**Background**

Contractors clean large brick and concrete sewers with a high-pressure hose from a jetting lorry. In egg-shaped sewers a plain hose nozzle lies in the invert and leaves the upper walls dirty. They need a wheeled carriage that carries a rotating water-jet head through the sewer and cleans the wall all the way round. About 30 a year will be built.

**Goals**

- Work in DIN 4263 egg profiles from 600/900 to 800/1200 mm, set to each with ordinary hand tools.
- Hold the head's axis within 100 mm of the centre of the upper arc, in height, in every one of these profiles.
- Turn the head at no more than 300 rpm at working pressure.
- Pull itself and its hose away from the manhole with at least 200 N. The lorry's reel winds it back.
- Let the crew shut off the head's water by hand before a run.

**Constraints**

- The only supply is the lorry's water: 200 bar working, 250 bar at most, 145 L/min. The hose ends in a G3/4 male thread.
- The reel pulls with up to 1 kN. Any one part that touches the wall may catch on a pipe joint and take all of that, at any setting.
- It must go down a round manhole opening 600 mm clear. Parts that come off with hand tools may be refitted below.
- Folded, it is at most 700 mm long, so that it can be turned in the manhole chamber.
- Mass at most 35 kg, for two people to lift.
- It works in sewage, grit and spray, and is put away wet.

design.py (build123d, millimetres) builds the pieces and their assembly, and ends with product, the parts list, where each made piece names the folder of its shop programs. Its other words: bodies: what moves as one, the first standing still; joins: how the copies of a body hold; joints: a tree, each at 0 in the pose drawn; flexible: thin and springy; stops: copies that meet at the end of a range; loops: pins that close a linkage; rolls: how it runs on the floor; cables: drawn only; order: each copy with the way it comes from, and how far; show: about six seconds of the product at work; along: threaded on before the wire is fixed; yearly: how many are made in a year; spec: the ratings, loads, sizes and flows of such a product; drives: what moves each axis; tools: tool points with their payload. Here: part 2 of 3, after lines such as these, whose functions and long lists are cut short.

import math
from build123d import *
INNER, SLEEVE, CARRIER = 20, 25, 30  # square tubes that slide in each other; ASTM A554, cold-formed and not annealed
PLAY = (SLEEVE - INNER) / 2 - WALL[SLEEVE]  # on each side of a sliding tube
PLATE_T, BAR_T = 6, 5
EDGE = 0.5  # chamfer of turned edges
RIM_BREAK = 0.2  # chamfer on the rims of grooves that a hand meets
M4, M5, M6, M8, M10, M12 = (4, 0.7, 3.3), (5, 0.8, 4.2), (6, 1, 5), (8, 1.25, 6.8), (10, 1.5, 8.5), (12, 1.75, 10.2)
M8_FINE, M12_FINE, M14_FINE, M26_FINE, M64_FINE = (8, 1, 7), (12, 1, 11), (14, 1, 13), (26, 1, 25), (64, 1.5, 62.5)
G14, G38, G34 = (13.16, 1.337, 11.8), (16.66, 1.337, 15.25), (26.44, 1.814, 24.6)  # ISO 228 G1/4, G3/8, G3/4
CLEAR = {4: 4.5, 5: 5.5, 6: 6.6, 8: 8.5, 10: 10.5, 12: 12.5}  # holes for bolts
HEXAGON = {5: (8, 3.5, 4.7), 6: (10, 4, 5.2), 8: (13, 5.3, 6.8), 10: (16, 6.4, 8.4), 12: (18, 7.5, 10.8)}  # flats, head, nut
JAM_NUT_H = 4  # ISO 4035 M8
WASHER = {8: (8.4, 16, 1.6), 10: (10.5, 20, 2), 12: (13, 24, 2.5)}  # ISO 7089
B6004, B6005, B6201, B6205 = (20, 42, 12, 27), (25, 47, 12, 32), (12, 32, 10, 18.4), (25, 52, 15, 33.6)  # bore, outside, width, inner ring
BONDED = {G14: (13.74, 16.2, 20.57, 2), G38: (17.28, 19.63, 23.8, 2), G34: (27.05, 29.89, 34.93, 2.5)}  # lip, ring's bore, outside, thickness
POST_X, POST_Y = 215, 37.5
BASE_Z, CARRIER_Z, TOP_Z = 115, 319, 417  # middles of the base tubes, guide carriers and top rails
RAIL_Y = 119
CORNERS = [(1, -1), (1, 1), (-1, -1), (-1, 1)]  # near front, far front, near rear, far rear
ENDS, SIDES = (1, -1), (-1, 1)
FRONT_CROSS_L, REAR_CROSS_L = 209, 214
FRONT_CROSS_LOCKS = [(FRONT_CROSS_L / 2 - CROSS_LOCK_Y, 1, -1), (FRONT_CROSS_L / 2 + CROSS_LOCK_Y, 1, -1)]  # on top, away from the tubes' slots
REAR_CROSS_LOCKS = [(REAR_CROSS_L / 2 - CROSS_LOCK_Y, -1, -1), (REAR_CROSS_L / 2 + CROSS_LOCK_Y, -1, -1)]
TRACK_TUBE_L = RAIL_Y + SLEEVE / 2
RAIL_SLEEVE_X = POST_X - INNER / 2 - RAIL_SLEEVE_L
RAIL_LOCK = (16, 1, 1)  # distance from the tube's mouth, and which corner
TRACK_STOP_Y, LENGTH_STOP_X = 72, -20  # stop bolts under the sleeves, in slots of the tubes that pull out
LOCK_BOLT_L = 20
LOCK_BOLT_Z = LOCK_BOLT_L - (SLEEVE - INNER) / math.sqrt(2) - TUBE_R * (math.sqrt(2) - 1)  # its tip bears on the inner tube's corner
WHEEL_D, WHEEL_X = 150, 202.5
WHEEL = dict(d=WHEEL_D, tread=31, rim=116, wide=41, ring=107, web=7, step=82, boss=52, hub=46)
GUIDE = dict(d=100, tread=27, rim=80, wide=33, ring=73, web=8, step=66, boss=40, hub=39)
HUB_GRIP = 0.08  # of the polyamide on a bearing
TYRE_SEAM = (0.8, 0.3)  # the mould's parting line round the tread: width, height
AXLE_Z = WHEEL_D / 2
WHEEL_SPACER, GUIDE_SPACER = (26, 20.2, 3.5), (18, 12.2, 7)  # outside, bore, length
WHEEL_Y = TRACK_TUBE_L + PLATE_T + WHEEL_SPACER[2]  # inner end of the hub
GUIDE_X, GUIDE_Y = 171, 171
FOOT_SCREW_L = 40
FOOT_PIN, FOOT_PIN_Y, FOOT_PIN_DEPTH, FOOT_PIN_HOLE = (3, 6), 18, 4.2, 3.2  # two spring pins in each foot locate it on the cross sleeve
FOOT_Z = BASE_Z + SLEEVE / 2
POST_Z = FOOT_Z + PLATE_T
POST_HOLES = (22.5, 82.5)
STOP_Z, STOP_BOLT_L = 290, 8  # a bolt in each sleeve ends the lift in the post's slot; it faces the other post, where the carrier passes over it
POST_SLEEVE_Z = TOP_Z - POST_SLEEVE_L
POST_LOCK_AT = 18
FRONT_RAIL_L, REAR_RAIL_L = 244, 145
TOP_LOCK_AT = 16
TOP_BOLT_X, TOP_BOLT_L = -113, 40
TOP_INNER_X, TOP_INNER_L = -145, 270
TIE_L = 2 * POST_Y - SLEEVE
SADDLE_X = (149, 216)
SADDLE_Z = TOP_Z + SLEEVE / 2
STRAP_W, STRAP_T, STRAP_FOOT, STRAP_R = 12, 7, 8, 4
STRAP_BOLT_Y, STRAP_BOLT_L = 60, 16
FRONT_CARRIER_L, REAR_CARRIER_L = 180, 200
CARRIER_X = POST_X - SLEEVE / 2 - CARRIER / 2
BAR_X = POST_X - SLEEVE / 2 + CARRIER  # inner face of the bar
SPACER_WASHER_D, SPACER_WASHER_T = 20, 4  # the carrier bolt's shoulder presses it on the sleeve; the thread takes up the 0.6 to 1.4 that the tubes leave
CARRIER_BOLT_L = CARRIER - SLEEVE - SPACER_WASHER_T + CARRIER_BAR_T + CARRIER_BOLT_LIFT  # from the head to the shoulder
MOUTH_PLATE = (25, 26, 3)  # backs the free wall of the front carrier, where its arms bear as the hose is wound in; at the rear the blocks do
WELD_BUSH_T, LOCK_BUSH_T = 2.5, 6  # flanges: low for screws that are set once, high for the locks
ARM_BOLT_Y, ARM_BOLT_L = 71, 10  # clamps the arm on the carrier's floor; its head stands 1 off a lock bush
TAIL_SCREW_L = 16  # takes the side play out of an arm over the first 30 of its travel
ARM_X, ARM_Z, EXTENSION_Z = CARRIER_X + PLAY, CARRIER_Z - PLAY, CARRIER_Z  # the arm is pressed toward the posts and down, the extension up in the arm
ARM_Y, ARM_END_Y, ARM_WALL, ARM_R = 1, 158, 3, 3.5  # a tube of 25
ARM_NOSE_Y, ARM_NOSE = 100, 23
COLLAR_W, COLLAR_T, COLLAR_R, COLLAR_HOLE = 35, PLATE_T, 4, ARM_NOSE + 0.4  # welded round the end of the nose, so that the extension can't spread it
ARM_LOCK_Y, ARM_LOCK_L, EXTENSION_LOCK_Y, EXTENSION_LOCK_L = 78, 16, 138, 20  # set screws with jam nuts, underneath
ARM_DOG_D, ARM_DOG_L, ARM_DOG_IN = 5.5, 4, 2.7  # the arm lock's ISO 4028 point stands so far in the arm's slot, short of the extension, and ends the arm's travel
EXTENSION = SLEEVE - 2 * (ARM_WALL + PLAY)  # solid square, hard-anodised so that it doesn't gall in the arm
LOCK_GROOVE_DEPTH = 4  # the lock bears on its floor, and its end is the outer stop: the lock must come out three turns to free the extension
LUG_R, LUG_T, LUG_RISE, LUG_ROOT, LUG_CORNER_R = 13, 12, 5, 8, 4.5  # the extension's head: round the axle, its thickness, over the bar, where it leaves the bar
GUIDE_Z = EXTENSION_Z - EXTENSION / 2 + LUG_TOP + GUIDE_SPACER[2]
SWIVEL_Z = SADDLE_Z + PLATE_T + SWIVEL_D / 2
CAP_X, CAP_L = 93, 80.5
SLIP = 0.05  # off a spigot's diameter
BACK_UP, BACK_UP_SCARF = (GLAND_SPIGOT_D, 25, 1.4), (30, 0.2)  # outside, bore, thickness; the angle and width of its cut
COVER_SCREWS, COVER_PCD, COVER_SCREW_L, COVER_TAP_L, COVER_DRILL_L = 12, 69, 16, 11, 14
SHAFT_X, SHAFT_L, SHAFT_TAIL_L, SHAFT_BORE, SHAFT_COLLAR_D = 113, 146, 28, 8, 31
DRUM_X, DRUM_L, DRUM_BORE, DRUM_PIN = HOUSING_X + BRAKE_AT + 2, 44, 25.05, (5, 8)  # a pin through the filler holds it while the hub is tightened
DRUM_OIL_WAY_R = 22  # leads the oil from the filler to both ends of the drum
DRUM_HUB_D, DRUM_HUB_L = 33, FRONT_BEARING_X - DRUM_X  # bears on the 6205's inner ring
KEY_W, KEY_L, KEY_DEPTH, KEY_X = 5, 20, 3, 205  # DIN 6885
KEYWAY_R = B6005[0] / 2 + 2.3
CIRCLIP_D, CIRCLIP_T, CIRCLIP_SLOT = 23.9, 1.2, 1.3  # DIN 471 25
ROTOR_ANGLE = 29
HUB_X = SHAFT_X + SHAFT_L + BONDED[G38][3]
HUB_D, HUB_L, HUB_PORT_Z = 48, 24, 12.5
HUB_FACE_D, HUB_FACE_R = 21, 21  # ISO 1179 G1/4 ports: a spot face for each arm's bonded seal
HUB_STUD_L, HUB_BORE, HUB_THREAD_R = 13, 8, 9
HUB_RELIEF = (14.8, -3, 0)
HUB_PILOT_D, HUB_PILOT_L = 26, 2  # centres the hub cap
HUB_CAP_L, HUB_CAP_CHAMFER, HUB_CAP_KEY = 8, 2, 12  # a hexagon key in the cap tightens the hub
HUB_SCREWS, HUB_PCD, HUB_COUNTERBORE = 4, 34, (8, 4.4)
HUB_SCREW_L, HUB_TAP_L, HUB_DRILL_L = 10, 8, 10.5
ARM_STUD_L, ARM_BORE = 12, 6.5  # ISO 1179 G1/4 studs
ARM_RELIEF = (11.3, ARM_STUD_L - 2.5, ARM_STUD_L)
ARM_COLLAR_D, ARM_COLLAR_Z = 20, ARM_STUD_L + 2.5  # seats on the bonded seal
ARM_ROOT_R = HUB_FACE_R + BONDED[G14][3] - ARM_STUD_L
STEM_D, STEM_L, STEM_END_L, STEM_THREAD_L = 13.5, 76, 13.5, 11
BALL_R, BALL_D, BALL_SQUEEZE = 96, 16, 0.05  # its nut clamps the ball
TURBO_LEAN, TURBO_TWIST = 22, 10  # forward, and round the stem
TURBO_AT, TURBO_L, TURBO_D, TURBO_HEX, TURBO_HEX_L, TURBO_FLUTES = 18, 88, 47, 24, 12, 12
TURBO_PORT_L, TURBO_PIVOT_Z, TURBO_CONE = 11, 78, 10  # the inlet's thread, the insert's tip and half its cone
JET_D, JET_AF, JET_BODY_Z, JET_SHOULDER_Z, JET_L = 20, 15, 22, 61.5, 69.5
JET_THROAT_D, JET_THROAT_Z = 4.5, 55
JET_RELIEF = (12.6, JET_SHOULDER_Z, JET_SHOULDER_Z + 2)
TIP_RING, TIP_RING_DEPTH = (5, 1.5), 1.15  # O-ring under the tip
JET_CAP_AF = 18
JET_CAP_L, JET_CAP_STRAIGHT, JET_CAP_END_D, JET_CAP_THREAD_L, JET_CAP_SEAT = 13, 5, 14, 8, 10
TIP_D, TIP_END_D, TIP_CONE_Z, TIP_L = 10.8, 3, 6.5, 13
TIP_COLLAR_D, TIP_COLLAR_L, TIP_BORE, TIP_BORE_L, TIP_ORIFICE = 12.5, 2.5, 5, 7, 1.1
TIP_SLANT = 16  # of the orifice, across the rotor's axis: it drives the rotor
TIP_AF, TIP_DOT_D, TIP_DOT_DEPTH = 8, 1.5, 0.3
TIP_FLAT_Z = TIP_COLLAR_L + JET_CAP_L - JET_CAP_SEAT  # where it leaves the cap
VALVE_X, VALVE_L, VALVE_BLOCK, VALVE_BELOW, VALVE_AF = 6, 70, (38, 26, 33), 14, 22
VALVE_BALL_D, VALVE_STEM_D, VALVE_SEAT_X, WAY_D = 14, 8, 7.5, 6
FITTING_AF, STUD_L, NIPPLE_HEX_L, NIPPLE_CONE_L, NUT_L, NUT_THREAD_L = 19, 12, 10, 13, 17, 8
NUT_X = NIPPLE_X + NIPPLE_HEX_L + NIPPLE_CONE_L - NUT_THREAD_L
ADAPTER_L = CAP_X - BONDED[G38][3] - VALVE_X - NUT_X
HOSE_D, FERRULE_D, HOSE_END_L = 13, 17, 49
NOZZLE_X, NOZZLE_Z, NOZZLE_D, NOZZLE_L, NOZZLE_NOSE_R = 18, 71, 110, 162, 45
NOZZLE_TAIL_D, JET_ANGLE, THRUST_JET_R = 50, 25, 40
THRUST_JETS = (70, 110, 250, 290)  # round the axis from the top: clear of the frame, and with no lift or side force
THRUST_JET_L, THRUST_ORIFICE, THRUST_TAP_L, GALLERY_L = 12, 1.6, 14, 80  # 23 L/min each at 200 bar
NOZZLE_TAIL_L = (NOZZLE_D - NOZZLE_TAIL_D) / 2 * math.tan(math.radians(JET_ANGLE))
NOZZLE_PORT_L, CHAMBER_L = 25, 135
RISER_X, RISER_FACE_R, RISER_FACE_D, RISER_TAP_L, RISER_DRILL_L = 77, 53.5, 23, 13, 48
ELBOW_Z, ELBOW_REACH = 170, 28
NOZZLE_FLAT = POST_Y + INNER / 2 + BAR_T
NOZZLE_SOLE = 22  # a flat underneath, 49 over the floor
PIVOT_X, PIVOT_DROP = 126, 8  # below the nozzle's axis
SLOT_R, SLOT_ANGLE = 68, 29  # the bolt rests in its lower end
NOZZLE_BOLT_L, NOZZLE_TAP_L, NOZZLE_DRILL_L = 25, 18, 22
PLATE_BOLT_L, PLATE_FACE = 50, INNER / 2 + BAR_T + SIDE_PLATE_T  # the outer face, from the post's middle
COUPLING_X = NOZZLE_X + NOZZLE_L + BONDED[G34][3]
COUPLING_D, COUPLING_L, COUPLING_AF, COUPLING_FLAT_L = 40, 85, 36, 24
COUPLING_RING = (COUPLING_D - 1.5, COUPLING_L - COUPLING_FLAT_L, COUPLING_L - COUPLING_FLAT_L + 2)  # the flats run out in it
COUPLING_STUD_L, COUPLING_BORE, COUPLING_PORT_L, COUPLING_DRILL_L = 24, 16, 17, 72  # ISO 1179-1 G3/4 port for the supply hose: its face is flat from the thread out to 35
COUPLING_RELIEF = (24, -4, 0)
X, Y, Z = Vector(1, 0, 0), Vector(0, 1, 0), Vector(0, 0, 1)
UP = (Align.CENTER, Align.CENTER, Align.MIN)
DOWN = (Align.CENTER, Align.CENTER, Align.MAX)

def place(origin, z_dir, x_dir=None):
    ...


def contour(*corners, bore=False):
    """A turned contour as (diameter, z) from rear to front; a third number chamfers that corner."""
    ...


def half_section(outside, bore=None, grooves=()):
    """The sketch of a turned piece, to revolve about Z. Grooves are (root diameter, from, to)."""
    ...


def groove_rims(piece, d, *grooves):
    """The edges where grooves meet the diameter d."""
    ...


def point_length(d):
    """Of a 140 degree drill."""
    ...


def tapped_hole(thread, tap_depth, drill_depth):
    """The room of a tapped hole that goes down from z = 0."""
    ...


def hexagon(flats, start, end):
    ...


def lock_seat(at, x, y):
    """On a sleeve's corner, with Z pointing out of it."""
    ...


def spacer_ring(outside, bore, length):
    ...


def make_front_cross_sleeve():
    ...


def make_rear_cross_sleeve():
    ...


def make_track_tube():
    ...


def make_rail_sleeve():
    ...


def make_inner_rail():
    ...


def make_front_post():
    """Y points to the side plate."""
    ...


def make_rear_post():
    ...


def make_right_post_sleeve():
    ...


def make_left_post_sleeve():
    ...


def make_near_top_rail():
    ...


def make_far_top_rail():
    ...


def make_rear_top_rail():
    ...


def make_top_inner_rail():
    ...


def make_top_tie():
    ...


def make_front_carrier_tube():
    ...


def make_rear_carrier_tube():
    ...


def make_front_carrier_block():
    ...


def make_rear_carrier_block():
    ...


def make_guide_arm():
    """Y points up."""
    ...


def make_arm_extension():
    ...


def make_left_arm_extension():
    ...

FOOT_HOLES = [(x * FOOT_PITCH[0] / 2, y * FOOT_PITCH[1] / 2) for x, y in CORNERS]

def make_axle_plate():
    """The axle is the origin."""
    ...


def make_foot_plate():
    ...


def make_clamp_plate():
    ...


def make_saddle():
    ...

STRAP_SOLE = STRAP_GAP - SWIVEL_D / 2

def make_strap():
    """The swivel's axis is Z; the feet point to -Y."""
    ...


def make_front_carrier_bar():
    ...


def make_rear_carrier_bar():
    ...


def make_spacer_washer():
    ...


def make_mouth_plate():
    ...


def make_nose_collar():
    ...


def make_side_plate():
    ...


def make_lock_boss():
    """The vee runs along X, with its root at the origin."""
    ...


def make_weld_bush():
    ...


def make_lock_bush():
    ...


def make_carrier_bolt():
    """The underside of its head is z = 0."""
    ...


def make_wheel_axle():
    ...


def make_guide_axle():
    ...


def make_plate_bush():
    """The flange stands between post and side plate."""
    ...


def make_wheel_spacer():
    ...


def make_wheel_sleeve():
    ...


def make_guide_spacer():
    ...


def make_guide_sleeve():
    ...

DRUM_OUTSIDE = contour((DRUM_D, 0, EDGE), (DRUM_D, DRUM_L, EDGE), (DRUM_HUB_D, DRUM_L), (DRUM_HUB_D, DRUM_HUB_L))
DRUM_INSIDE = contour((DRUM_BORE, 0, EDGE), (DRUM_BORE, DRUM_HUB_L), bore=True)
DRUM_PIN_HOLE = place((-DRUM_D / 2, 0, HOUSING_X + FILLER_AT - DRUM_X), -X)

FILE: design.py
DRUM_OIL_WAY = Pos(-DRUM_OIL_WAY_R, 0, DRUM_L)


def make_brake_drum():
    with BuildPart() as drum:
        revolve(half_section(DRUM_OUTSIDE, DRUM_INSIDE), Axis.Z)
        Box(KEYWAY_R, KEY_W, DRUM_HUB_L, align=(Align.MIN, Align.CENTER, Align.MIN), mode=Mode.SUBTRACT)
        with Locations(DRUM_PIN_HOLE):
            Cylinder(DRUM_PIN[0] / 2, DRUM_PIN[1], align=DOWN, mode=Mode.SUBTRACT)
        with Locations(DRUM_OIL_WAY):
            Cylinder(DRUM_PIN[0] / 2, DRUM_L, align=DOWN, mode=Mode.SUBTRACT)
    return drum.part


# ================================================================ rotor
HUB_OUTSIDE = contour(
    (G38[0], -HUB_STUD_L, 1), (G38[0], 0), (HUB_D, 0, 1), (HUB_D, HUB_L, EDGE), (HUB_PILOT_D - SLIP, HUB_L), (HUB_PILOT_D - SLIP, HUB_L + HUB_PILOT_L, EDGE))
HUB_PORTS = [Rot(0, 0, 90 * k) * place((HUB_FACE_R, 0, HUB_PORT_Z), X) for k in range(4)]
HUB_HOLES = [Rot(0, 0, 360 / HUB_SCREWS * (k + 0.5)) * Pos(HUB_PCD / 2, 0, 0) for k in range(HUB_SCREWS)]


def make_rotor_hub():
    with BuildPart() as hub:
        revolve(half_section(HUB_OUTSIDE, grooves=[HUB_RELIEF]), Axis.Z)
        with Locations((0, 0, HUB_PORT_Z)):
            Cylinder(HUB_BORE / 2, HUB_PORT_Z + HUB_STUD_L, align=DOWN, mode=Mode.SUBTRACT)
        with Locations(*HUB_PORTS[:2]):
            Cylinder(G14[2] / 2, HUB_D, align=DOWN, mode=Mode.SUBTRACT)
        with Locations(*HUB_PORTS):
            Cylinder(HUB_FACE_D / 2, HUB_D / 2, align=UP, mode=Mode.SUBTRACT)
            Cylinder(G14[0] / 2, HUB_FACE_R - HUB_THREAD_R, align=DOWN, mode=Mode.SUBTRACT)
        with Locations(*[Pos(0, 0, HUB_L) * hole for hole in HUB_HOLES]):
            add(tapped_hole(M4, HUB_TAP_L, HUB_DRILL_L), mode=Mode.SUBTRACT)
    return hub.part


HUB_CAP_OUTSIDE = contour((HUB_D, 0, EDGE), (HUB_D, HUB_CAP_L, HUB_CAP_CHAMFER))
HUB_CAP_RECESS_L = HUB_PILOT_L + 0.3
HUB_CAP_INSIDE = contour((HUB_PILOT_D, 0, EDGE), (HUB_PILOT_D, HUB_CAP_RECESS_L), bore=True)


def make_hub_cap():
    with BuildPart() as cap:
        revolve(half_section(HUB_CAP_OUTSIDE, HUB_CAP_INSIDE + [(0, HUB_CAP_RECESS_L), (0, HUB_CAP_L)]), Axis.Z)
        with BuildSketch():
            RegularPolygon(HUB_CAP_KEY / 2, 6, major_radius=False)
        extrude(amount=HUB_CAP_L, mode=Mode.SUBTRACT)
        with Locations(*[Pos(0, 0, HUB_CAP_L) * hole for hole in HUB_HOLES]):
            CounterBoreHole(CLEAR[4] / 2, HUB_COUNTERBORE[0] / 2, HUB_COUNTERBORE[1])
    return cap.part


ARM_STUD = [(G14[0], 0, 1), (G14[0], ARM_STUD_L), (ARM_COLLAR_D, ARM_STUD_L)]
STEM_OUTSIDE = contour(
    *ARM_STUD, (ARM_COLLAR_D, ARM_COLLAR_Z, EDGE), (STEM_D + 2, ARM_COLLAR_Z), (STEM_D, ARM_COLLAR_Z + 1),
    (STEM_D, STEM_L - STEM_END_L - 1), (G14[0], STEM_L - STEM_END_L), (G14[0], STEM_L, 1))


def make_turbo_stem():
    with BuildPart() as stem:
        revolve(half_section(STEM_OUTSIDE, grooves=[ARM_RELIEF]), Axis.Z)
        Hole(ARM_BORE / 2)
    return stem.part


JET_OUTSIDE = contour(*ARM_STUD, (JET_D, JET_SHOULDER_Z, EDGE), (M14_FINE[0], JET_SHOULDER_Z), (M14_FINE[0], JET_L, 0.75))
TIP_RECESS_D = TIP_RING[0] + 2 * TIP_RING[1]


def make_jet_tube():
    bore = [(ARM_BORE, 0), (ARM_BORE, JET_THROAT_Z), (JET_THROAT_D, JET_THROAT_Z + point_length(ARM_BORE - JET_THROAT_D)), (JET_THROAT_D, JET_L)]
    with BuildPart() as tube:
        revolve(half_section(JET_OUTSIDE, bore, [ARM_RELIEF, JET_RELIEF]), Axis.Z)
        with Locations((0, 0, JET_L)):
            Cylinder(TIP_RECESS_D / 2, TIP_RING_DEPTH, align=DOWN, mode=Mode.SUBTRACT)
        with BuildSketch(Plane.XY.offset(ARM_COLLAR_Z)):
            Circle(JET_D)
            RegularPolygon(JET_AF / 2, 6, major_radius=False, mode=Mode.SUBTRACT)
        extrude(amount=JET_BODY_Z - ARM_COLLAR_Z, mode=Mode.SUBTRACT)
    return tube.part


JET_CAP_OUTSIDE = contour((JET_D, 0), (JET_D, JET_CAP_STRAIGHT), (JET_CAP_END_D, JET_CAP_L))
JET_CAP_HOLE = TIP_D + 0.2


def make_jet_cap():
    bore = [(M14_FINE[0], 0), (M14_FINE[0], JET_CAP_THREAD_L), (M14_FINE[2], JET_CAP_THREAD_L), (M14_FINE[2], JET_CAP_SEAT), (JET_CAP_HOLE, JET_CAP_SEAT), (JET_CAP_HOLE, JET_CAP_L)]
    with BuildPart() as cap:
        revolve(half_section(JET_CAP_OUTSIDE, bore), Axis.Z)
        Box(2 * JET_D, JET_CAP_AF, JET_CAP_L, align=UP, mode=Mode.INTERSECT)
    return cap.part


TIP_OUTSIDE = contour((TIP_COLLAR_D, 0), (TIP_COLLAR_D, TIP_COLLAR_L), (TIP_D, TIP_COLLAR_L), (TIP_D, TIP_CONE_Z), (TIP_END_D, TIP_L))
TIP_MOUTH = Pos(0, 0, TIP_L) * Rot(-TIP_SLANT, 0, 0)
TIP_DOT = place((TIP_AF / 2, 0, TIP_FLAT_Z + TIP_DOT_D), X)


def make_jet_tip():
    bore = [(TIP_BORE, 0), (TIP_BORE, TIP_BORE_L), (0, TIP_BORE_L + point_length(TIP_BORE)), (0, TIP_L)]
    with BuildPart() as tip:
        revolve(half_section(TIP_OUTSIDE, bore), Axis.Z)
        with Locations(*[(side * (TIP_AF + TIP_D) / 2, 0, TIP_FLAT_Z) for side in SIDES]):
            Box(TIP_D, TIP_D, TIP_L, align=UP, mode=Mode.SUBTRACT)
        with Locations(TIP_DOT):
            Cylinder(TIP_DOT_D / 2, TIP_DOT_DEPTH, align=DOWN, mode=Mode.SUBTRACT)
        with Locations(TIP_MOUTH):
            Cylinder(TIP_ORIFICE / 2, 2 * (TIP_L - TIP_BORE_L + 0.5), mode=Mode.SUBTRACT)
    return tip.part


# ================================================================ thrust nozzle
NOZZLE_TAIL = [(NOZZLE_D, NOZZLE_L - NOZZLE_TAIL_L), (NOZZLE_TAIL_D, NOZZLE_L)]
THRUST_JET_Z = NOZZLE_L - (THRUST_JET_R - NOZZLE_TAIL_D / 2) * math.tan(math.radians(JET_ANGLE))
THRUST_PORTS = [Rot(0, 0, angle) * Pos(THRUST_JET_R, 0, THRUST_JET_Z) * Rot(0, JET_ANGLE, 0) for angle in THRUST_JETS]
RISER = place((RISER_FACE_R, 0, RISER_X - NOZZLE_X), X, Z)
NOZZLE_BOLT_X = (PIVOT_X, PIVOT_X - SLOT_R)
NOZZLE_HOLES = [place((-PIVOT_DROP, side * NOZZLE_FLAT, x - NOZZLE_X), Y * side) for side in SIDES for x in NOZZLE_BOLT_X]


def make_thrust_nozzle():
    """Z runs from the nose to the tail; X points up."""
    with BuildPart() as nozzle:
        with BuildSketch(Plane.XZ) as section:
            Polygon((0, 0), (NOZZLE_D / 2, 0), *[(d / 2, z) for d, z in NOZZLE_TAIL], (0, NOZZLE_L), align=None)
            fillet(section.vertices().sort_by_distance((NOZZLE_D / 2, 0))[0], NOZZLE_NOSE_R)
        revolve(axis=Axis.Z)
        with Locations((-NOZZLE_SOLE, 0, 0)):
            Box(2 * NOZZLE_D, 2 * NOZZLE_FLAT, NOZZLE_L, align=(Align.MIN, Align.CENTER, Align.MIN), mode=Mode.INTERSECT)
        with Locations((0, 0, NOZZLE_L)):
            add(tapped_hole(G34, NOZZLE_PORT_L, CHAMBER_L), mode=Mode.SUBTRACT)
        with Locations(*THRUST_PORTS):
            add(tapped_hole(M8, THRUST_TAP_L, GALLERY_L), mode=Mode.SUBTRACT)
        with Locations(RISER):
            Cylinder(RISER_FACE_D / 2, 2, align=UP, mode=Mode.SUBTRACT)
            add(tapped_hole(G14, RISER_TAP_L, RISER_DRILL_L), mode=Mode.SUBTRACT)
        with Locations(*NOZZLE_HOLES):
            add(tapped_hole(M8, NOZZLE_TAP_L, NOZZLE_DRILL_L), mode=Mode.SUBTRACT)
    return nozzle.part


COUPLING_OUTSIDE = contour((G34[0], -COUPLING_STUD_L, 1.5), (G34[0], 0), (COUPLING_D, 0, 1), (COUPLING_D, COUPLING_L, 2.5))
COUPLING_MOUTH = [(G34[2], COUPLING_L - (G34[0] - G34[2]) / 2), (G34[0], COUPLING_L)]  # the thread's lead-in ends at its major diameter


def make_coupling():
    with BuildPart() as coupling:
        revolve(half_section(COUPLING_OUTSIDE, grooves=[COUPLING_RELIEF, COUPLING_RING]), Axis.Z)
        chamfer(groove_rims(coupling, COUPLING_D, COUPLING_RING), RIM_BREAK)
        Hole(COUPLING_BORE / 2)
        with Locations((0, 0, COUPLING_L)):
            add(tapped_hole(G34, COUPLING_PORT_L, COUPLING_DRILL_L), mode=Mode.SUBTRACT)
        with BuildSketch(Plane.XY.offset(COUPLING_L)):
            Circle(COUPLING_D)
            RegularPolygon(COUPLING_AF / 2, 6, major_radius=False, rotation=30, mode=Mode.SUBTRACT)
        extrude(amount=-COUPLING_FLAT_L, mode=Mode.SUBTRACT)
    return coupling.part


# ================================================================ bought: fasteners, bearings and seals
def make_bolt(d, length):
    flats, head, _ = HEXAGON[d]
    with BuildPart() as bolt:
        revolve(half_section(contour((d, -length, 0.6), (d, 0))), Axis.Z)
        add(hexagon(flats, 0, head))
    return bolt.part


def make_socket_screw(d, length, head, key):
    """head: its contour."""
    with BuildPart() as screw:
        revolve(half_section(contour((d, -length, 0.5), (d, 0)) + head), Axis.Z)
        with BuildSketch(Plane.XY.offset(head[-1][1])):
            RegularPolygon(key / 2, 6, major_radius=False)
        extrude(amount=-0.55 * head[-1][1], mode=Mode.SUBTRACT)
    return screw.part


def make_set_screw(length, dog=False):
    """M8, with its socket at z = 0."""
    point = [(ARM_DOG_D, -length), (ARM_DOG_D, ARM_DOG_L - length)] if dog else []
    with BuildPart() as screw:
        revolve(half_section(contour(*point, (M8[0], ARM_DOG_L * dog - length, 0.6), (M8[0], 0))), Axis.Z)
        with BuildSketch():
            RegularPolygon(2, 6, major_radius=False)
        extrude(amount=-5, mode=Mode.SUBTRACT)
    return screw.part


def make_nut(d, nylon=True, high=None):
    flats, high = HEXAGON[d][0], high or HEXAGON[d][2]
    with BuildPart() as nut:
        add(hexagon(flats, 0, high))
        if nylon:
            with Locations((0, 0, high)):
                Cone(0.47 * flats, 0.4 * flats, 0.3 * d, align=UP)
        Hole(d / 2)
    return nut.part


def make_spring_pin(d, length):
    """ISO 8752, as it sits in its hole, from z = 0 down."""
    with BuildPart() as pin:
        revolve(half_section([(0.8 * d, -length), (d, 0.2 * d - length), (d, -0.2 * d), (0.8 * d, 0)]), Axis.Z)
        Hole(0.3 * d)
        Box(0.12 * d, d, length, align=(Align.CENTER, Align.MAX, Align.MAX), mode=Mode.SUBTRACT)
    return pin.part


def make_washer(d):
    bore, outside, thick = WASHER[d]
    return spacer_ring(outside, bore, thick)


def make_inner_ring(bore, outside, width, ring):
    with BuildPart() as inner:
        revolve(half_section([(ring, 0), (ring, width)], contour((bore, 0, 0.3), (bore, width, 0.3), bore=True)), Axis.Z)
    return inner.part


def make_outer_ring(bore, outside, width, ring):
    """With its balls and both seals."""
    rim = outside - 0.22 * (outside - bore)
    inside = [(rim, 0), (rim, 0.3), (ring + 0.6, 0.3), (ring + 0.6, width - 0.3), (rim, width - 0.3), (rim, width)]
    with BuildPart() as outer:
        revolve(half_section(contour((outside, 0, 0.3), (outside, width, 0.3)), inside), Axis.Z)
    return outer.part


def make_o_ring(bore, cord):
    with BuildPart() as ring:
        Torus((bore + cord) / 2, cord / 2)
    return ring.part


def make_back_up_ring():
    """Cut through at a slant, so that it springs open over the spigot."""
    outside, bore, thick = BACK_UP
    angle, width = BACK_UP_SCARF
    with BuildPart() as ring:
        add(spacer_ring(outside, bore, thick))
        with Locations(Pos(0, bore / 2, thick / 2) * Rot(0, angle, 0)):
            Box(bore / 2, bore / 2, width, mode=Mode.SUBTRACT)
    return ring.part


def make_bonded_ring(thread):
    _, bore, outside, thick = BONDED[thread]
    return spacer_ring(outside, bore, thick)


def make_bonded_lip(thread):
    lip, bore, _, thick = BONDED[thread]
    crest, proud = (lip + bore) / 2, 0.15 * thick
    with BuildPart() as rubber:
        revolve(half_section([(crest, -proud), (bore, 0), (bore, thick), (crest, thick + proud)], [(lip, 0.3 * thick), (lip, 0.7 * thick)]), Axis.Z)
    return rubber.part


def make_lip_seal(shaft, housing, width):
    """The heel lies on z = 0; the lips open toward +Z."""
    def at(across, along):
        return shaft + across * (housing - shaft), along * width

    outer = [at(0.93, 0), at(1, 0.1), at(1, 0.9), at(0.93, 1), at(0.72, 1), at(0.68, 0.4), at(0.4, 0.4), at(0.34, 0.95)]
    inner = [at(0.08, 0), at(0.1, 0.3), at(0, 0.6), at(0, 0.8), at(0.15, 0.95)]
    with BuildPart() as seal:
        revolve(half_section(outer, inner), Axis.Z)
    return seal.part


def make_oil_seal(shaft, housing, width, dust=False):
    """DIN 3760, with its lips as they sit on the shaft. The air side lies on z = 0."""
    r, h, w = shaft / 2, (housing - shaft) / 2, width
    ring = [(0.93, 0), (1, 0.1), (1, 0.9), (0.93, 1), (0.76, 1), (0.72, 0.95), (0.72, 0.28)]
    lip = [(0.3, 0.28), (0.25, 0.42), (0.3, 0.56), (0.3, 0.76), (0.36, 0.8), (0.36, 0.88), (0.3, 0.95), (0.23, 0.95), (0, 0.72), (0.205, 0.28), (0.22, 0)]
    with BuildPart() as seal:
        with BuildSketch(Plane.XZ):
            with BuildLine():
                Polyline(*[(r + a * h, b * w) for a, b in ring], *[(r + a * w, b * w) for a, b in lip], close=True)
            make_face()
            with Locations((r + 0.34 * w, 0.66 * w)):
                Circle(0.07 * w)  # garter spring
            if dust:
                with BuildLine():
                    Polyline(*[(r + a * w, b * w) for a, b in [(0.25, 0.02), (0.25, 0.2), (0, 0.1), (0, 0.04)]], close=True)
                make_face()
        revolve(axis=Axis.Z)
    return seal.part


def make_circlip():
    with BuildPart() as clip:
        with BuildSketch():
            with Locations((0, 0.6)):
                Circle(CIRCLIP_D / 2 + 2.4)
            with Locations((0, -CIRCLIP_D / 2 - 1)):
                RectangleRounded(12, 6, 1.5)
            Circle(CIRCLIP_D / 2, mode=Mode.SUBTRACT)
            Rectangle(4.2, CIRCLIP_D, align=(Align.CENTER, Align.MAX), mode=Mode.SUBTRACT)
            with Locations(*[(side * 4, -CIRCLIP_D / 2 - 1.7) for side in SIDES]):
                Circle(1, mode=Mode.SUBTRACT)
        extrude(amount=CIRCLIP_T)
    return clip.part


def make_key():
    with BuildPart() as key:
        with BuildSketch():
            SlotOverall(KEY_L, KEY_W)
        extrude(amount=KEY_W)
    return key.part


def make_thrust_jet():
    """Flush with z = 0, where the water leaves."""
    bore = [(5.5, -THRUST_JET_L), (THRUST_ORIFICE, -6), (THRUST_ORIFICE, 0)]
    with BuildPart() as jet:
        revolve(half_section(contour((M8[0], -THRUST_JET_L, EDGE), (M8[0], 0)), bore), Axis.Z)
        with BuildSketch():
            RegularPolygon(2, 6, major_radius=False)
        extrude(amount=-3, mode=Mode.SUBTRACT)
    return jet.part


# ================================================================ bought: wheels; the hub runs from z = 0
def make_tyre(d, tread, rim, wide, hub, **_):
    seam_w, seam_h = TYRE_SEAM
    shoulder = d / 2 - 1.2 - seam_h
    with BuildPart() as tyre:
        with BuildSketch(Plane.XZ.shift_origin((0, 0, hub / 2))) as section:
            with BuildLine():
                Polyline((shoulder, -tread / 2), (rim / 2, -wide / 2), (rim / 2, wide / 2), (shoulder, tread / 2))
                ThreePointArc((shoulder, tread / 2), (d / 2 - seam_h, 0), (shoulder, -tread / 2))
            make_face()
            fillet(section.vertices().group_by(Axis.X)[-1], 2)
            with Locations((d / 2, 0)):
                Rectangle(2 * seam_h, seam_w, align=(Align.MAX, Align.CENTER))
        revolve(axis=Axis.Z)
    return tyre.part


def make_wheel_centre(bearing, rim, wide, ring, web, step, boss, hub, **_):
    seat, width = bearing[1] - HUB_GRIP, bearing[2]
    face = [(seat - 4, 0), (seat - 4, hub / 2 - width), (seat, hub / 2 - width), (seat, hub / 2), (boss - 2, hub / 2), (boss, hub / 2 - 1), (boss + 3, web / 2 + 2),
            (boss + 7, web / 2), (step - 3, web / 2), (step, web / 2 + 3), (ring - 6, web / 2 + 3), (ring - 2, web / 2 + 5), (ring, wide / 2 - 1), (ring + 2, wide / 2), (rim, wide / 2), (rim, 0)]
    with BuildPart() as centre:
        revolve(half_section([(d, hub / 2 + z) for d, z in face], [(d, hub / 2 - z) for d, z in face[1:-1]]), Axis.Z)
    return centre.part


# ================================================================ bought: valve and fittings
def make_valve_body():
    """The water runs along Z; X points up."""
    long, wide, high = VALVE_BLOCK
    top = high - VALVE_BELOW
    with BuildPart() as body:
        with Locations((high / 2 - VALVE_BELOW, 0, 0)):
            Box(high, wide, long)
        chamfer(body.edges().filter_by(Axis.Z), 1)
        add(hexagon(VALVE_AF, long / 2, VALVE_L / 2))
        add(hexagon(VALVE_AF, -VALVE_L / 2, -long / 2))
        with Locations(place((top, -7.5, 7.5), X)):
            Cylinder(1.5, 3, align=UP)  # stop pin
        Hole(WAY_D / 2)
        Cylinder(VALVE_BALL_D / 2 + 0.2, 2 * VALVE_SEAT_X, mode=Mode.SUBTRACT)
        with Locations(*[place((0, 0, end * VALVE_L / 2), Z * end) for end in ENDS]):
            Cylinder(G14[0] / 2, STUD_L + 1, align=DOWN, mode=Mode.SUBTRACT)
        with Locations(place((0, 0, 0), X)):
            Cylinder(VALVE_STEM_D / 2 + 0.03, high, align=UP, mode=Mode.SUBTRACT)
    return body.part


def make_valve_seat():
    with BuildPart() as seat:
        with Locations((0, 0, VALVE_SEAT_X)):
            Cylinder(VALVE_BALL_D / 2 + 0.2, 3, align=DOWN)
        Sphere(VALVE_BALL_D / 2 - 0.03, mode=Mode.SUBTRACT)
        Hole(WAY_D / 2)
    return seat.part


def make_valve_spindle():
    """Ball, stem, stop disc and cranked lever. Z points up; drawn open, with the lever toward -X."""
    top = VALVE_BLOCK[2] - VALVE_BELOW
    root, knee, end = Vector(-4, 0, top + 10), Vector(-24, 0, top + 23), Vector(-86, 0, top + 35)
    with BuildPart() as spindle:
        with BuildSketch(Plane.XY.offset(top + 0.1)):
            Circle(12)
            Polygon((0, 0), (12 - 2.15, 12 + 2.15), (20, 0), (12 - 2.15, -12 - 2.15), align=None, mode=Mode.SUBTRACT)
            Circle(8.5)
        extrude(amount=2)
        revolve(half_section(contour((VALVE_STEM_D, 5), (VALVE_STEM_D, top + 2), (15, top + 2), (15, top + 5), (19, top + 5, 1), (19, top + 14, 3))), Axis.Z)
        add(hexagon(HEXAGON[5][0], top + 14, top + 14 + HEXAGON[5][1]))  # the lever's screw
        Sphere(VALVE_BALL_D / 2)
        for a, b, thick, thin in ((root, knee, 4.5, 4), (knee, end, 4, 3.2)):
            with Locations(place(a, b - a)):
                Cone(thick, thin, (b - a).length, align=UP)
        for at, radius in ((knee, 4.1), (end, 5.5)):
            with Locations(at):
                Sphere(radius)
        with Locations(place((0, 0, 0), X)):
            Cylinder(WAY_D / 2, 2 * VALVE_BALL_D, mode=Mode.SUBTRACT)
    return spindle.part


def make_nipple():
    """The port's stud points to -Z, the stud for a swivel nut to +Z."""
    with BuildPart() as nipple:
        revolve(half_section(contour((G14[0], -STUD_L, 0.8), (G14[0], NIPPLE_HEX_L + NIPPLE_CONE_L, 0.8))), Axis.Z)
        add(hexagon(FITTING_AF + 2, 0, NIPPLE_HEX_L))
        Hole(WAY_D / 2)
    return nipple.part


def swivel_nut(tail):
    """A G1/4 swivel nut from z = 0, and the contour of what it holds."""
    with BuildPart() as nut:
        add(hexagon(FITTING_AF, 0, NUT_L))
        revolve(half_section([(11, NUT_L)] + tail), Axis.Z)
        Cylinder(G14[0] / 2, NUT_THREAD_L, align=UP, mode=Mode.SUBTRACT)
        Hole(WAY_D / 2)
    return nut.part


def make_inlet_adapter():
    with BuildPart() as adapter:
        add(swivel_nut(contour((11, ADAPTER_L - 4), (G38[0], ADAPTER_L - 4), (G38[0], ADAPTER_L + STUD_L, 0.8))))
        add(hexagon(24, ADAPTER_L - 8, ADAPTER_L))
        Hole(WAY_D / 2)
    return adapter.part


def make_hose_end():
    return swivel_nut(contour((11, NUT_L + 3), (FERRULE_D, NUT_L + 3, 1), (FERRULE_D, HOSE_END_L, 1)))


ELBOW_H = ELBOW_Z - NOZZLE_Z - RISER_FACE_R - BONDED[G14][3]


def make_elbow():
    """The port's stud points to -Z, the hose's stud to +X."""
    with BuildPart() as elbow:
        revolve(half_section(contour((G14[0], -STUD_L, 0.8), (G14[0], 1), (15, 1), (15, ELBOW_H))), Axis.Z)
        add(hexagon(FITTING_AF + 2, 0, 8))
        with Locations((0, 0, ELBOW_H)):
            Box(18, 17, 18)
        with Locations(place((0, 0, ELBOW_H), X)):
            Cylinder(G14[0] / 2, ELBOW_REACH, align=UP)
            Cylinder(WAY_D / 2, ELBOW_REACH, align=UP, mode=Mode.SUBTRACT)
        with Locations((0, 0, ELBOW_H + WAY_D / 2 + 1)):
            Cylinder(WAY_D / 2 + 0.5, 2 * ELBOW_H, align=DOWN, mode=Mode.SUBTRACT)
    return elbow.part


BALL_PORT = (BALL_R - ARM_ROOT_R - STEM_L, 18)  # below the ball's centre: the stem's end, the port's mouth


def make_ball_socket():
    """Body and clamp nut of the adjustable ball fitting; the ball's centre is the origin."""
    with BuildPart() as socket:
        add(hexagon(FITTING_AF, -BALL_PORT[1], -7))
        add(hexagon(FITTING_AF + 3, -7, 4))
        Sphere((BALL_D - BALL_SQUEEZE) / 2, mode=Mode.SUBTRACT)
        with Locations((0, 0, -BALL_PORT[0])):
            Cylinder(G14[0] / 2, BALL_D, align=DOWN, mode=Mode.SUBTRACT)
        Hole(4.5)
    return socket.part


def make_ball_stud():
    with BuildPart() as stud:
        Sphere(BALL_D / 2)
        revolve(half_section(contour((9, 0), (9, 10), (G14[0], 12), (G14[0], TURBO_AT + TURBO_PORT_L, 0.8))), Axis.Z)
        Hole(WAY_D / 2)
    return stud.part


# ================================================================ bought: turbo nozzle; z runs from its inlet
TURBO_PLUG_Z, TURBO_CHAMBER_Z, TURBO_NOSE_Z = 24, 45, TURBO_L - 3.5
TURBO_SHELL = [(32, TURBO_HEX_L), (32, TURBO_CHAMBER_Z), (14, TURBO_NOSE_Z - 3), (14, TURBO_NOSE_Z)]
TURBO_RING, TURBO_GROOVE = (22, 2), (22.9, 13, 15.7)
TURBO_SEAT_D, TURBO_SEAT_L, TURBO_TIP_D, TURBO_ORIFICE = 10, 5, 5, 1.5


def make_turbo_plug():
    bore = [(G14[0], 0), (G14[0], TURBO_PORT_L), (10, TURBO_PORT_L), (10, TURBO_PLUG_Z)]
    with BuildPart() as plug:
        add(hexagon(TURBO_HEX, 0, TURBO_HEX_L))
        revolve(half_section(contour((M26_FINE[0], TURBO_HEX_L), (M26_FINE[0], TURBO_PLUG_Z, 0.8)), grooves=[TURBO_GROOVE]), Axis.Z)
        revolve(half_section(bore), Axis.Z, mode=Mode.SUBTRACT)
    return plug.part

def make_turbo_swirl():
    """Its two tangential holes set the water spinning."""
    outside = contour((10, TURBO_PLUG_Z - 6), (10, TURBO_PLUG_Z), (17, TURBO_PLUG_Z), (17, TURBO_PLUG_Z + 8, 1))
    with BuildPart() as swirl:
        revolve(half_section(outside), Axis.Z)
        with Locations((0, 0, TURBO_PLUG_Z + 6.5)):
            Cylinder(4, 15, align=DOWN, mode=Mode.SUBTRACT)
        with Locations(*[place((0, side * 2, TURBO_PLUG_Z + 3.5), X * side) for side in SIDES]):
            Cylinder(1.6, 10, align=UP, mode=Mode.SUBTRACT)
    return swirl.part


def make_turbo_body():
    seat_end = TURBO_PIVOT_Z + TURBO_SEAT_L
    bore = [(M26_FINE[0], TURBO_HEX_L), (M26_FINE[0], TURBO_CHAMBER_Z), (TURBO_SEAT_D, TURBO_PIVOT_Z - 2), (TURBO_SEAT_D, seat_end), (6, seat_end), (7, TURBO_NOSE_Z)]
    with BuildPart() as body:
        revolve(half_section(TURBO_SHELL, bore), Axis.Z)
    return body.part


def make_turbo_seat():
    bore = [(2, TURBO_PIVOT_Z), (2, TURBO_PIVOT_Z + 3), (3, TURBO_PIVOT_Z + TURBO_SEAT_L)]
    with BuildPart() as seat:
        revolve(half_section([(TURBO_SEAT_D, TURBO_PIVOT_Z), (TURBO_SEAT_D, TURBO_PIVOT_Z + TURBO_SEAT_L)], bore), Axis.Z)
        with Locations((0, 0, TURBO_PIVOT_Z)):
            Sphere(TURBO_TIP_D / 2 + 0.02, mode=Mode.SUBTRACT)
    return seat.part


def make_turbo_insert():
    """The ball tip's centre is the origin; its tail rolls round the chamber's wall."""
    with BuildPart() as insert:
        revolve(half_section(contour((10, -44, 0.5), (10, -38), (8, -36), (8, -16), (4, -6), (4, 0))), Axis.Z)
        Sphere(TURBO_TIP_D / 2)
        revolve(half_section([(4.5, -44), (4.5, -16), (TURBO_ORIFICE, -8), (TURBO_ORIFICE, TURBO_TIP_D)]), Axis.Z, mode=Mode.SUBTRACT)
    return insert.part


def make_turbo_cover():
    belly, tip, heel = (TURBO_D / 2, 32), (12.5, TURBO_L), (18.5, TURBO_HEX_L)
    with BuildPart() as cover:
        with BuildSketch(Plane.XZ) as section:
            with BuildLine():
                Polyline(tip, (9.5, TURBO_L), (9, TURBO_NOSE_Z - 1), (TURBO_SHELL[-1][0] / 2, TURBO_NOSE_Z - 1), *[(d / 2, z) for d, z in TURBO_SHELL[-2::-1]], heel)
                TangentArc(belly, heel, tangent=(0, -1))
                TangentArc(belly, tip, tangent=(0, 1))
            make_face()
            fillet(section.vertices().sort_by_distance(tip)[0], 1.5)
        revolve(axis=Axis.Z)
        with BuildPart(mode=Mode.PRIVATE) as flute:
            with BuildLine(Plane.XZ) as path:
                ThreePointArc((TURBO_D / 2 + 3.1, 28), (TURBO_D / 2 - 0.5, 58), (tip[0] + 3.9, TURBO_L - 2))
            with BuildSketch(Plane(path.line @ 0, z_dir=path.line % 0)):
                Circle(2.8)
            sweep(path=path.line)
        with PolarLocations(0, TURBO_FLUTES):
            add(flute.part, mode=Mode.SUBTRACT)
    return cover.part


# ================================================================ places
def across(x, z, length, way=1):
    """A tube centred across the carriage, with its Y down and its X forward or back."""
    return place((x, -way * length / 2, z), Y * way, X * way)


def outward(x, y, z):
    """A tube at each corner that runs out to the side, with its Y up."""
    return [place((end * x, side * y, z), Y * side, X * -side) for end, side in CORNERS]


def on_axis(x, way=1):
    """On the swivel's axis, with X up."""
    return place((x, 0, SWIVEL_Z), X * way, Z)


def on_arm(k, radius):
    """On the rotor's arm k, with Z outward: the turbo nozzles have 0 and 2."""
    return Pos(HUB_X + HUB_PORT_Z, 0, SWIVEL_Z) * Rot(ROTOR_ANGLE + 90 * k, 0, 0) * Pos(0, 0, radius)


def lift(z):
    return Pos(0, 0, z)


def way_of(location):
    return tuple(location.z_axis.direction)


FRONT_CROSS, REAR_CROSS = across(POST_X, BASE_Z, FRONT_CROSS_L), across(-POST_X, BASE_Z, REAR_CROSS_L)
RAIL_SLEEVES = [place((RAIL_SLEEVE_X, side * RAIL_Y, BASE_Z), X, Z) for side in SIDES]
TOP_RAILS = [place((POST_X - FRONT_RAIL_L, side * POST_Y, TOP_Z), X, Z) for side in SIDES]
POSTS = [Pos(end * POST_X, side * POST_Y, 0) for end, side in CORNERS]
POST_TUBES = [place((end * POST_X, side * POST_Y, POST_Z), Z, X * side) for end, side in CORNERS]
POST_SLEEVES = [place((end * POST_X, side * POST_Y, POST_SLEEVE_Z), Z, X * end) for end, side in CORNERS]
LOCKS = [
    *[FRONT_CROSS * lock_seat(*lock) for lock in FRONT_CROSS_LOCKS],
    *[REAR_CROSS * lock_seat(*lock) for lock in REAR_CROSS_LOCKS],
    *[rail * lock_seat(*RAIL_LOCK) for rail in RAIL_SLEEVES],
    *[rail * lock_seat(TOP_LOCK_AT, 1, -side) for rail, side in zip(TOP_RAILS, SIDES)],
    *[sleeve * lock_seat(POST_LOCK_AT, 1, end * side) for sleeve, (end, side) in zip(POST_SLEEVES, CORNERS)],
]
WHEELS = [place((end * WHEEL_X, side * WHEEL_Y, AXLE_Z), Y * side, X) for end, side in CORNERS]
GUIDES = [Pos(end * GUIDE_X, side * GUIDE_Y, GUIDE_Z) for end, side in CORNERS]
FLIP = Rot(180, 0, 0)
WHEEL_BACKS = [hub * lift(-WHEEL_SPACER[2] - PLATE_T) * FLIP for hub in WHEELS]
GUIDE_BACKS = [hub * lift(-GUIDE_SPACER[2] - LUG_T) * FLIP for hub in GUIDES]
EXTENSIONS = [place((end * GUIDE_X, side * GUIDE_Y, EXTENSION_Z - EXTENSION / 2), Z, Y * side) for end, side in CORNERS]
CARRIER_PADS = [place((end * (POST_X + SLEEVE / 2), side * POST_Y, CARRIER_Z), X * end, Y) for end, side in CORNERS]
MOUTH_PLATES = [place((CARRIER_X - CARRIER / 2, side * (FRONT_CARRIER_L - MOUTH_PLATE[0]) / 2, CARRIER_Z), -X, Y) for side in SIDES]
STOP_BOLTS = [place((end * POST_X, side * (POST_Y - SLEEVE / 2), STOP_Z), Y * -side, X) for end, side in CORNERS]
BASE_STOPS = [
    *[Pos(end * POST_X, side * TRACK_STOP_Y, BASE_Z - SLEEVE / 2) * FLIP for end, side in CORNERS],
    *[Pos(LENGTH_STOP_X, side * RAIL_Y, BASE_Z - SLEEVE / 2) * FLIP for side in SIDES],
]
ARM_BOLTS = [Pos(end * CARRIER_X, side * ARM_BOLT_Y, CARRIER_Z + CARRIER / 2) for end, side in CORNERS]
ARM_LOCKS = [Pos(end * CARRIER_X, side * ARM_LOCK_Y, CARRIER_Z - CARRIER / 2) * FLIP for end, side in CORNERS]
TAIL_SCREWS = [place((end * (CARRIER_X - CARRIER / 2), side * POST_Y, CARRIER_Z), X * -end, Y) for end, side in CORNERS]
EXTENSION_LOCKS = [Pos(end * ARM_X, side * EXTENSION_LOCK_Y, ARM_Z - ARM_NOSE / 2) * FLIP for end, side in CORNERS]
WELD_BUSHES, LOCK_BUSHES = TAIL_SCREWS + STOP_BOLTS + BASE_STOPS, ARM_LOCKS + EXTENSION_LOCKS + ARM_BOLTS
TUBE_STEP = (CARRIER - SLEEVE) / 2 + PLAY  # from the carrier's face to the arm, which is pressed away from it
DOG_STEP = (CARRIER - SLEEVE) / 2 - PLAY + ARM_DOG_IN  # from the carrier's underside to the end of the arm lock's point
GROOVE_STEP = (ARM_NOSE - EXTENSION) / 2 + PLAY + LOCK_GROOVE_DEPTH  # from the nose's face to the floor of the extension's groove
PLATE_BOLTS = [place((POST_X, side * POST_Y, POST_Z + z), Y * side, X) for side in SIDES for z in POST_HOLES]
TOP_BOLTS = [place((TOP_BOLT_X, side * POST_Y, TOP_Z), Y * side, X) for side in SIDES]
NOZZLE = place((NOZZLE_X, 0, NOZZLE_Z), X, Z)
ELBOW = NOZZLE * RISER * lift(BONDED[G14][3])
HOSE_ENDS = [place((RISER_X + ELBOW_REACH - NUT_THREAD_L, 0, ELBOW_Z), X, Z), on_axis(VALVE_X - NUT_X, -1)]
G14_SEALS = [NOZZLE * RISER, *[on_axis(VALVE_X + end * VALVE_L / 2, end) for end in ENDS], *[on_arm(k, HUB_FACE_R) for k in range(4)]]
G38_SEALS = [on_axis(CAP_X, -1), on_axis(SHAFT_X + SHAFT_L)]
HUB = on_axis(HUB_X) * Rot(0, 0, ROTOR_ANGLE)
BALLS = [on_arm(k, BALL_R) * Rot(0, 0, TURBO_TWIST) * Rot(0, TURBO_LEAN, 0) for k in (0, 2)]
TURBOS = [ball * lift(TURBO_AT) for ball in BALLS]

if __name__ == "__main__":
    track_tube, rail_sleeve, inner_rail, axle_plate = make_track_tube(), make_rail_sleeve(), make_inner_rail(), make_axle_plate()
    lock_boss, lock_bolt = make_lock_boss(), make_bolt(8, LOCK_BOLT_L)
    front_post, rear_post = make_front_post(), make_rear_post()
    foot_plate, clamp_plate, foot_pin = make_foot_plate(), make_clamp_plate(), make_spring_pin(*FOOT_PIN)
    foot_screw = make_socket_screw(5, FOOT_SCREW_L, [(9.5, 0), (9.5, 0.4), (8.6, 1.1), (6.6, 2.1), (3.8, 2.75)], 3)
    right_sleeve, left_sleeve = make_right_post_sleeve(), make_left_post_sleeve()
    rear_top_rail, top_inner_rail, top_tie = make_rear_top_rail(), make_top_inner_rail(), make_top_tie()
    top_bolt, nut_8, saddle, strap, strap_bolt = make_bolt(8, TOP_BOLT_L), make_nut(8), make_saddle(), make_strap(), make_bolt(6, STRAP_BOLT_L)
    front_block, rear_block, mouth_plate = make_front_carrier_block(), make_rear_carrier_block(), make_mouth_plate()
    spacer_washer, carrier_bolt, stop_bolt, weld_bush = make_spacer_washer(), make_carrier_bolt(), make_bolt(8, STOP_BOLT_L), make_weld_bush()
    tail_screw, carrier_nut, jam_nut = make_set_screw(TAIL_SCREW_L), make_nut(8, nylon=False), make_nut(8, nylon=False, high=JAM_NUT_H)
    guide_arm, nose_collar, lock_bush = make_guide_arm(), make_nose_collar(), make_lock_bush()
    arm_extension, left_extension = make_arm_extension(), make_left_arm_extension()
    arm_bolt, arm_lock, extension_lock = make_bolt(8, ARM_BOLT_L), make_set_screw(ARM_LOCK_L, dog=True), make_set_screw(EXTENSION_LOCK_L)
    wheel_tyre, wheel_centre, guide_tyre, guide_centre = make_tyre(**WHEEL), make_wheel_centre(B6004, **WHEEL), make_tyre(**GUIDE), make_wheel_centre(B6201, **GUIDE)
    inner_ring = {size: make_inner_ring(*size) for size in (B6004, B6005, B6201, B6205)}
    outer_ring = {size: make_outer_ring(*size) for size in (B6004, B6005, B6201, B6205)}
    wheel_axle, wheel_spacer, wheel_sleeve = make_wheel_axle(), make_wheel_spacer(), make_wheel_sleeve()
    guide_axle, guide_spacer, guide_sleeve = make_guide_axle(), make_guide_spacer(), make_guide_sleeve()
    washer_12, nut_12, nut_10 = make_washer(12), make_nut(12), make_nut(10)
    side_plate, plate_bolt, washer_10, plate_bush = make_side_plate(), make_bolt(10, PLATE_BOLT_L), make_washer(10), make_plate_bush()
    nozzle_bolt, washer_8, thrust_jet, circlip = make_bolt(8, NOZZLE_BOLT_L), make_washer(8), make_thrust_jet(), make_circlip()
    cover_screw, hub_screw = [make_socket_screw(4, length, contour((7, 0), (7, 4, 0.4)), 3) for length in (COVER_SCREW_L, HUB_SCREW_L)]
    bonded_ring = {size: make_bonded_ring(size) for size in BONDED}
    bonded_lip = {size: make_bonded_lip(size) for size in BONDED}
    valve_seat, nipple, hose_end = make_valve_seat(), make_nipple(), make_hose_end()
    stem, jet_tube, jet_cap, jet_tip = make_turbo_stem(), make_jet_tube(), make_jet_cap(), make_jet_tip()
    ball_socket, ball_stud, tip_ring = make_ball_socket(), make_ball_stud(), make_o_ring(*TIP_RING)
    turbo_plug, turbo_swirl, turbo_body, turbo_seat = make_turbo_plug(), make_turbo_swirl(), make_turbo_body(), make_turbo_seat()
    turbo_insert, turbo_cover, turbo_ring = make_turbo_insert(), make_turbo_cover(), make_o_ring(*TURBO_RING)

    assembly = Compound(children=[
        FRONT_CROSS * make_front_cross_sleeve(),  # Front cross sleeve-1
        REAR_CROSS * make_rear_cross_sleeve(),  # Rear cross sleeve-1
        *[at * track_tube for at in outward(POST_X, 0, BASE_Z)],  # Track tube
        *[at * rail_sleeve for at in RAIL_SLEEVES],  # Rail sleeve
        *[place((INNER / 2 - POST_X, side * RAIL_Y, BASE_Z), X, Y) * inner_rail for side in SIDES],  # Inner rail
        *[place((end * WHEEL_X, side * TRACK_TUBE_L, AXLE_Z), Y * side, X * -side) * axle_plate for end, side in CORNERS],  # Axle plate
        *[at * lock_boss for at in LOCKS],  # Lock boss
        *[at * lift(LOCK_BOLT_Z) * lock_bolt for at in LOCKS],  # Lock bolt
        *[at * front_post for at in POST_TUBES[:2]],  # Front post
        *[at * rear_post for at in POST_TUBES[2:]],  # Rear post
        *[at * lift(FOOT_Z) * foot_plate for at in POSTS],  # Foot plate
        *[at * Pos(0, side * FOOT_PIN_Y, FOOT_Z + FOOT_PIN_DEPTH) * foot_pin for at in POSTS for side in SIDES],  # Foot pin
        *[at * lift(FOOT_Z - SLEEVE - BAR_T) * clamp_plate for at in POSTS],  # Clamp plate
        *[at * Pos(x, y, POST_Z) * foot_screw for at in POSTS for x, y in FOOT_HOLES],  # Foot screw
        *[POST_SLEEVES[k] * right_sleeve for k in (0, 3)],  # Right post sleeve
        *[POST_SLEEVES[k] * left_sleeve for k in (1, 2)],  # Left post sleeve
        TOP_RAILS[0] * make_near_top_rail(),  # Near top rail-1
        TOP_RAILS[1] * make_far_top_rail(),  # Far top rail-1
        *[place((REAR_RAIL_L - POST_X, side * POST_Y, TOP_Z), -X, Z) * rear_top_rail for side in SIDES],  # Rear top rail
        *[place((TOP_INNER_X, side * POST_Y, TOP_Z), X, Z) * top_inner_rail for side in SIDES],  # Top inner rail
        *[across(end * POST_X, TOP_Z, TIE_L) * top_tie for end in ENDS],  # Top tie
        *[at * lift(SLEEVE / 2) * top_bolt for at in TOP_BOLTS],  # Top bolt
        *[at * FLIP * lift(SLEEVE / 2) * washer_8 for at in TOP_BOLTS],  # Top washer
        *[at * FLIP * lift(SLEEVE / 2 + WASHER[8][2]) * nut_8 for at in TOP_BOLTS],  # Top nut
        *[Pos(x, 0, SADDLE_Z) * saddle for x in SADDLE_X],  # Saddle
        *[place((x - STRAP_W / 2, 0, SWIVEL_Z), X, Y) * strap for x in SADDLE_X],  # Strap
        *[Pos(x, side * STRAP_BOLT_Y, SWIVEL_Z + STRAP_SOLE + STRAP_FOOT) * strap_bolt for x in SADDLE_X for side in SIDES],  # Strap bolt
        across(CARRIER_X, CARRIER_Z, FRONT_CARRIER_L) * make_front_carrier_tube(),  # Front carrier tube-1
        across(-CARRIER_X, CARRIER_Z, REAR_CARRIER_L, -1) * make_rear_carrier_tube(),  # Rear carrier tube-1
        *[at * mouth_plate for at in MOUTH_PLATES],  # Mouth plate
        *[place((CARRIER_X + CARRIER, side * FRONT_CARRIER_L / 2, CARRIER_Z), Y * -side, X) * front_block for side in SIDES],  # Front carrier block
        *[place((-CARRIER_X - CARRIER, side * REAR_CARRIER_L / 2, CARRIER_Z), Y * -side, -X) * rear_block for side in SIDES],  # Rear carrier block
        place((BAR_X, 0, CARRIER_Z), X, Y) * make_front_carrier_bar(),  # Front carrier bar-1
        place((-BAR_X, 0, CARRIER_Z), -X, Y) * make_rear_carrier_bar(),  # Rear carrier bar-1
        *[at * spacer_washer for at in CARRIER_PADS],  # Spacer washer
        *[at * lift(INNER / 2) * plate_bush for at in PLATE_BOLTS],  # Plate bush
        *[at * lift(SPACER_WASHER_T + CARRIER_BOLT_L) * carrier_bolt for at in CARRIER_PADS],  # Carrier bolt
        *[at * lift(WELD_BUSH_T) * stop_bolt for at in STOP_BOLTS + BASE_STOPS],  # Stop bolt
        *[at * weld_bush for at in WELD_BUSHES],  # Weld bush
        *[at * lock_bush for at in LOCK_BUSHES],  # Lock bush
        *[at * lift(TAIL_SCREW_L - TUBE_STEP) * tail_screw for at in TAIL_SCREWS],  # Tail screw
        *[at * lift(WELD_BUSH_T) * carrier_nut for at in TAIL_SCREWS],  # Carrier nut
        *[at * guide_arm for at in outward(ARM_X, ARM_Y, ARM_Z)],  # Guide arm
        *[at * nose_collar for at in outward(ARM_X, ARM_END_Y - COLLAR_T, ARM_Z)],  # Nose collar
        *[EXTENSIONS[k] * arm_extension for k in (0, 3)],  # Arm extension
        *[EXTENSIONS[k] * left_extension for k in (1, 2)],  # Left arm extension
        *[at * lift(ARM_BOLT_L - TUBE_STEP) * arm_bolt for at in ARM_BOLTS],  # Arm bolt
        *[at * lift(ARM_LOCK_L - DOG_STEP) * arm_lock for at in ARM_LOCKS],  # Arm lock
        *[at * lift(EXTENSION_LOCK_L - GROOVE_STEP) * extension_lock for at in EXTENSION_LOCKS],  # Extension lock
        *[at * lift(LOCK_BUSH_T) * jam_nut for at in ARM_LOCKS + EXTENSION_LOCKS],  # Jam nut
        *[at * wheel_tyre for at in WHEELS],  # Wheel tyre
        *[at * wheel_centre for at in WHEELS],  # Wheel centre
        *[at * lift(z) * outer_ring[B6004] for at in WHEELS for z in (0, WHEEL["hub"] - B6004[2])],  # Wheel bearing outer
        *[at * lift(z) * inner_ring[B6004] for at in WHEELS for z in (0, WHEEL["hub"] - B6004[2])],  # Wheel bearing inner
        *[at * lift(B6004[2]) * wheel_sleeve for at in WHEELS],  # Wheel sleeve
        *[at * lift(-WHEEL_SPACER[2]) * wheel_spacer for at in WHEELS],  # Wheel spacer
        *[at * lift(WHEEL["hub"]) * wheel_axle for at in WHEELS],  # Wheel axle
        *[at * guide_tyre for at in GUIDES],  # Guide tyre
        *[at * guide_centre for at in GUIDES],  # Guide centre
        *[at * lift(z) * outer_ring[B6201] for at in GUIDES for z in (0, GUIDE["hub"] - B6201[2])],  # Guide bearing outer
        *[at * lift(z) * inner_ring[B6201] for at in GUIDES for z in (0, GUIDE["hub"] - B6201[2])],  # Guide bearing inner
        *[at * lift(B6201[2]) * guide_sleeve for at in GUIDES],  # Guide sleeve
        *[at * lift(-GUIDE_SPACER[2]) * guide_spacer for at in GUIDES],  # Guide spacer
        *[at * lift(GUIDE["hub"]) * Rot(0, 0, 40) * guide_axle for at in GUIDES],  # Guide axle
        *[at * washer_12 for at in WHEEL_BACKS],  # Wheel washer
        *[at * lift(WASHER[12][2]) * nut_12 for at in WHEEL_BACKS],  # Wheel nut
        *[at * washer_10 for at in GUIDE_BACKS],  # Guide washer
        *[at * lift(WASHER[10][2]) * nut_10 for at in GUIDE_BACKS],  # Guide nut
        NOZZLE * make_thrust_nozzle(),  # Thrust nozzle-1
        *[NOZZLE * at * thrust_jet for at in THRUST_PORTS],  # Thrust jet
        NOZZLE * lift(NOZZLE_L) * bonded_ring[G34],  # Coupling seal ring-1
        NOZZLE * lift(NOZZLE_L) * bonded_lip[G34],  # Coupling seal lip-1
        NOZZLE * lift(COUPLING_X - NOZZLE_X) * make_coupling(),  # Coupling-1
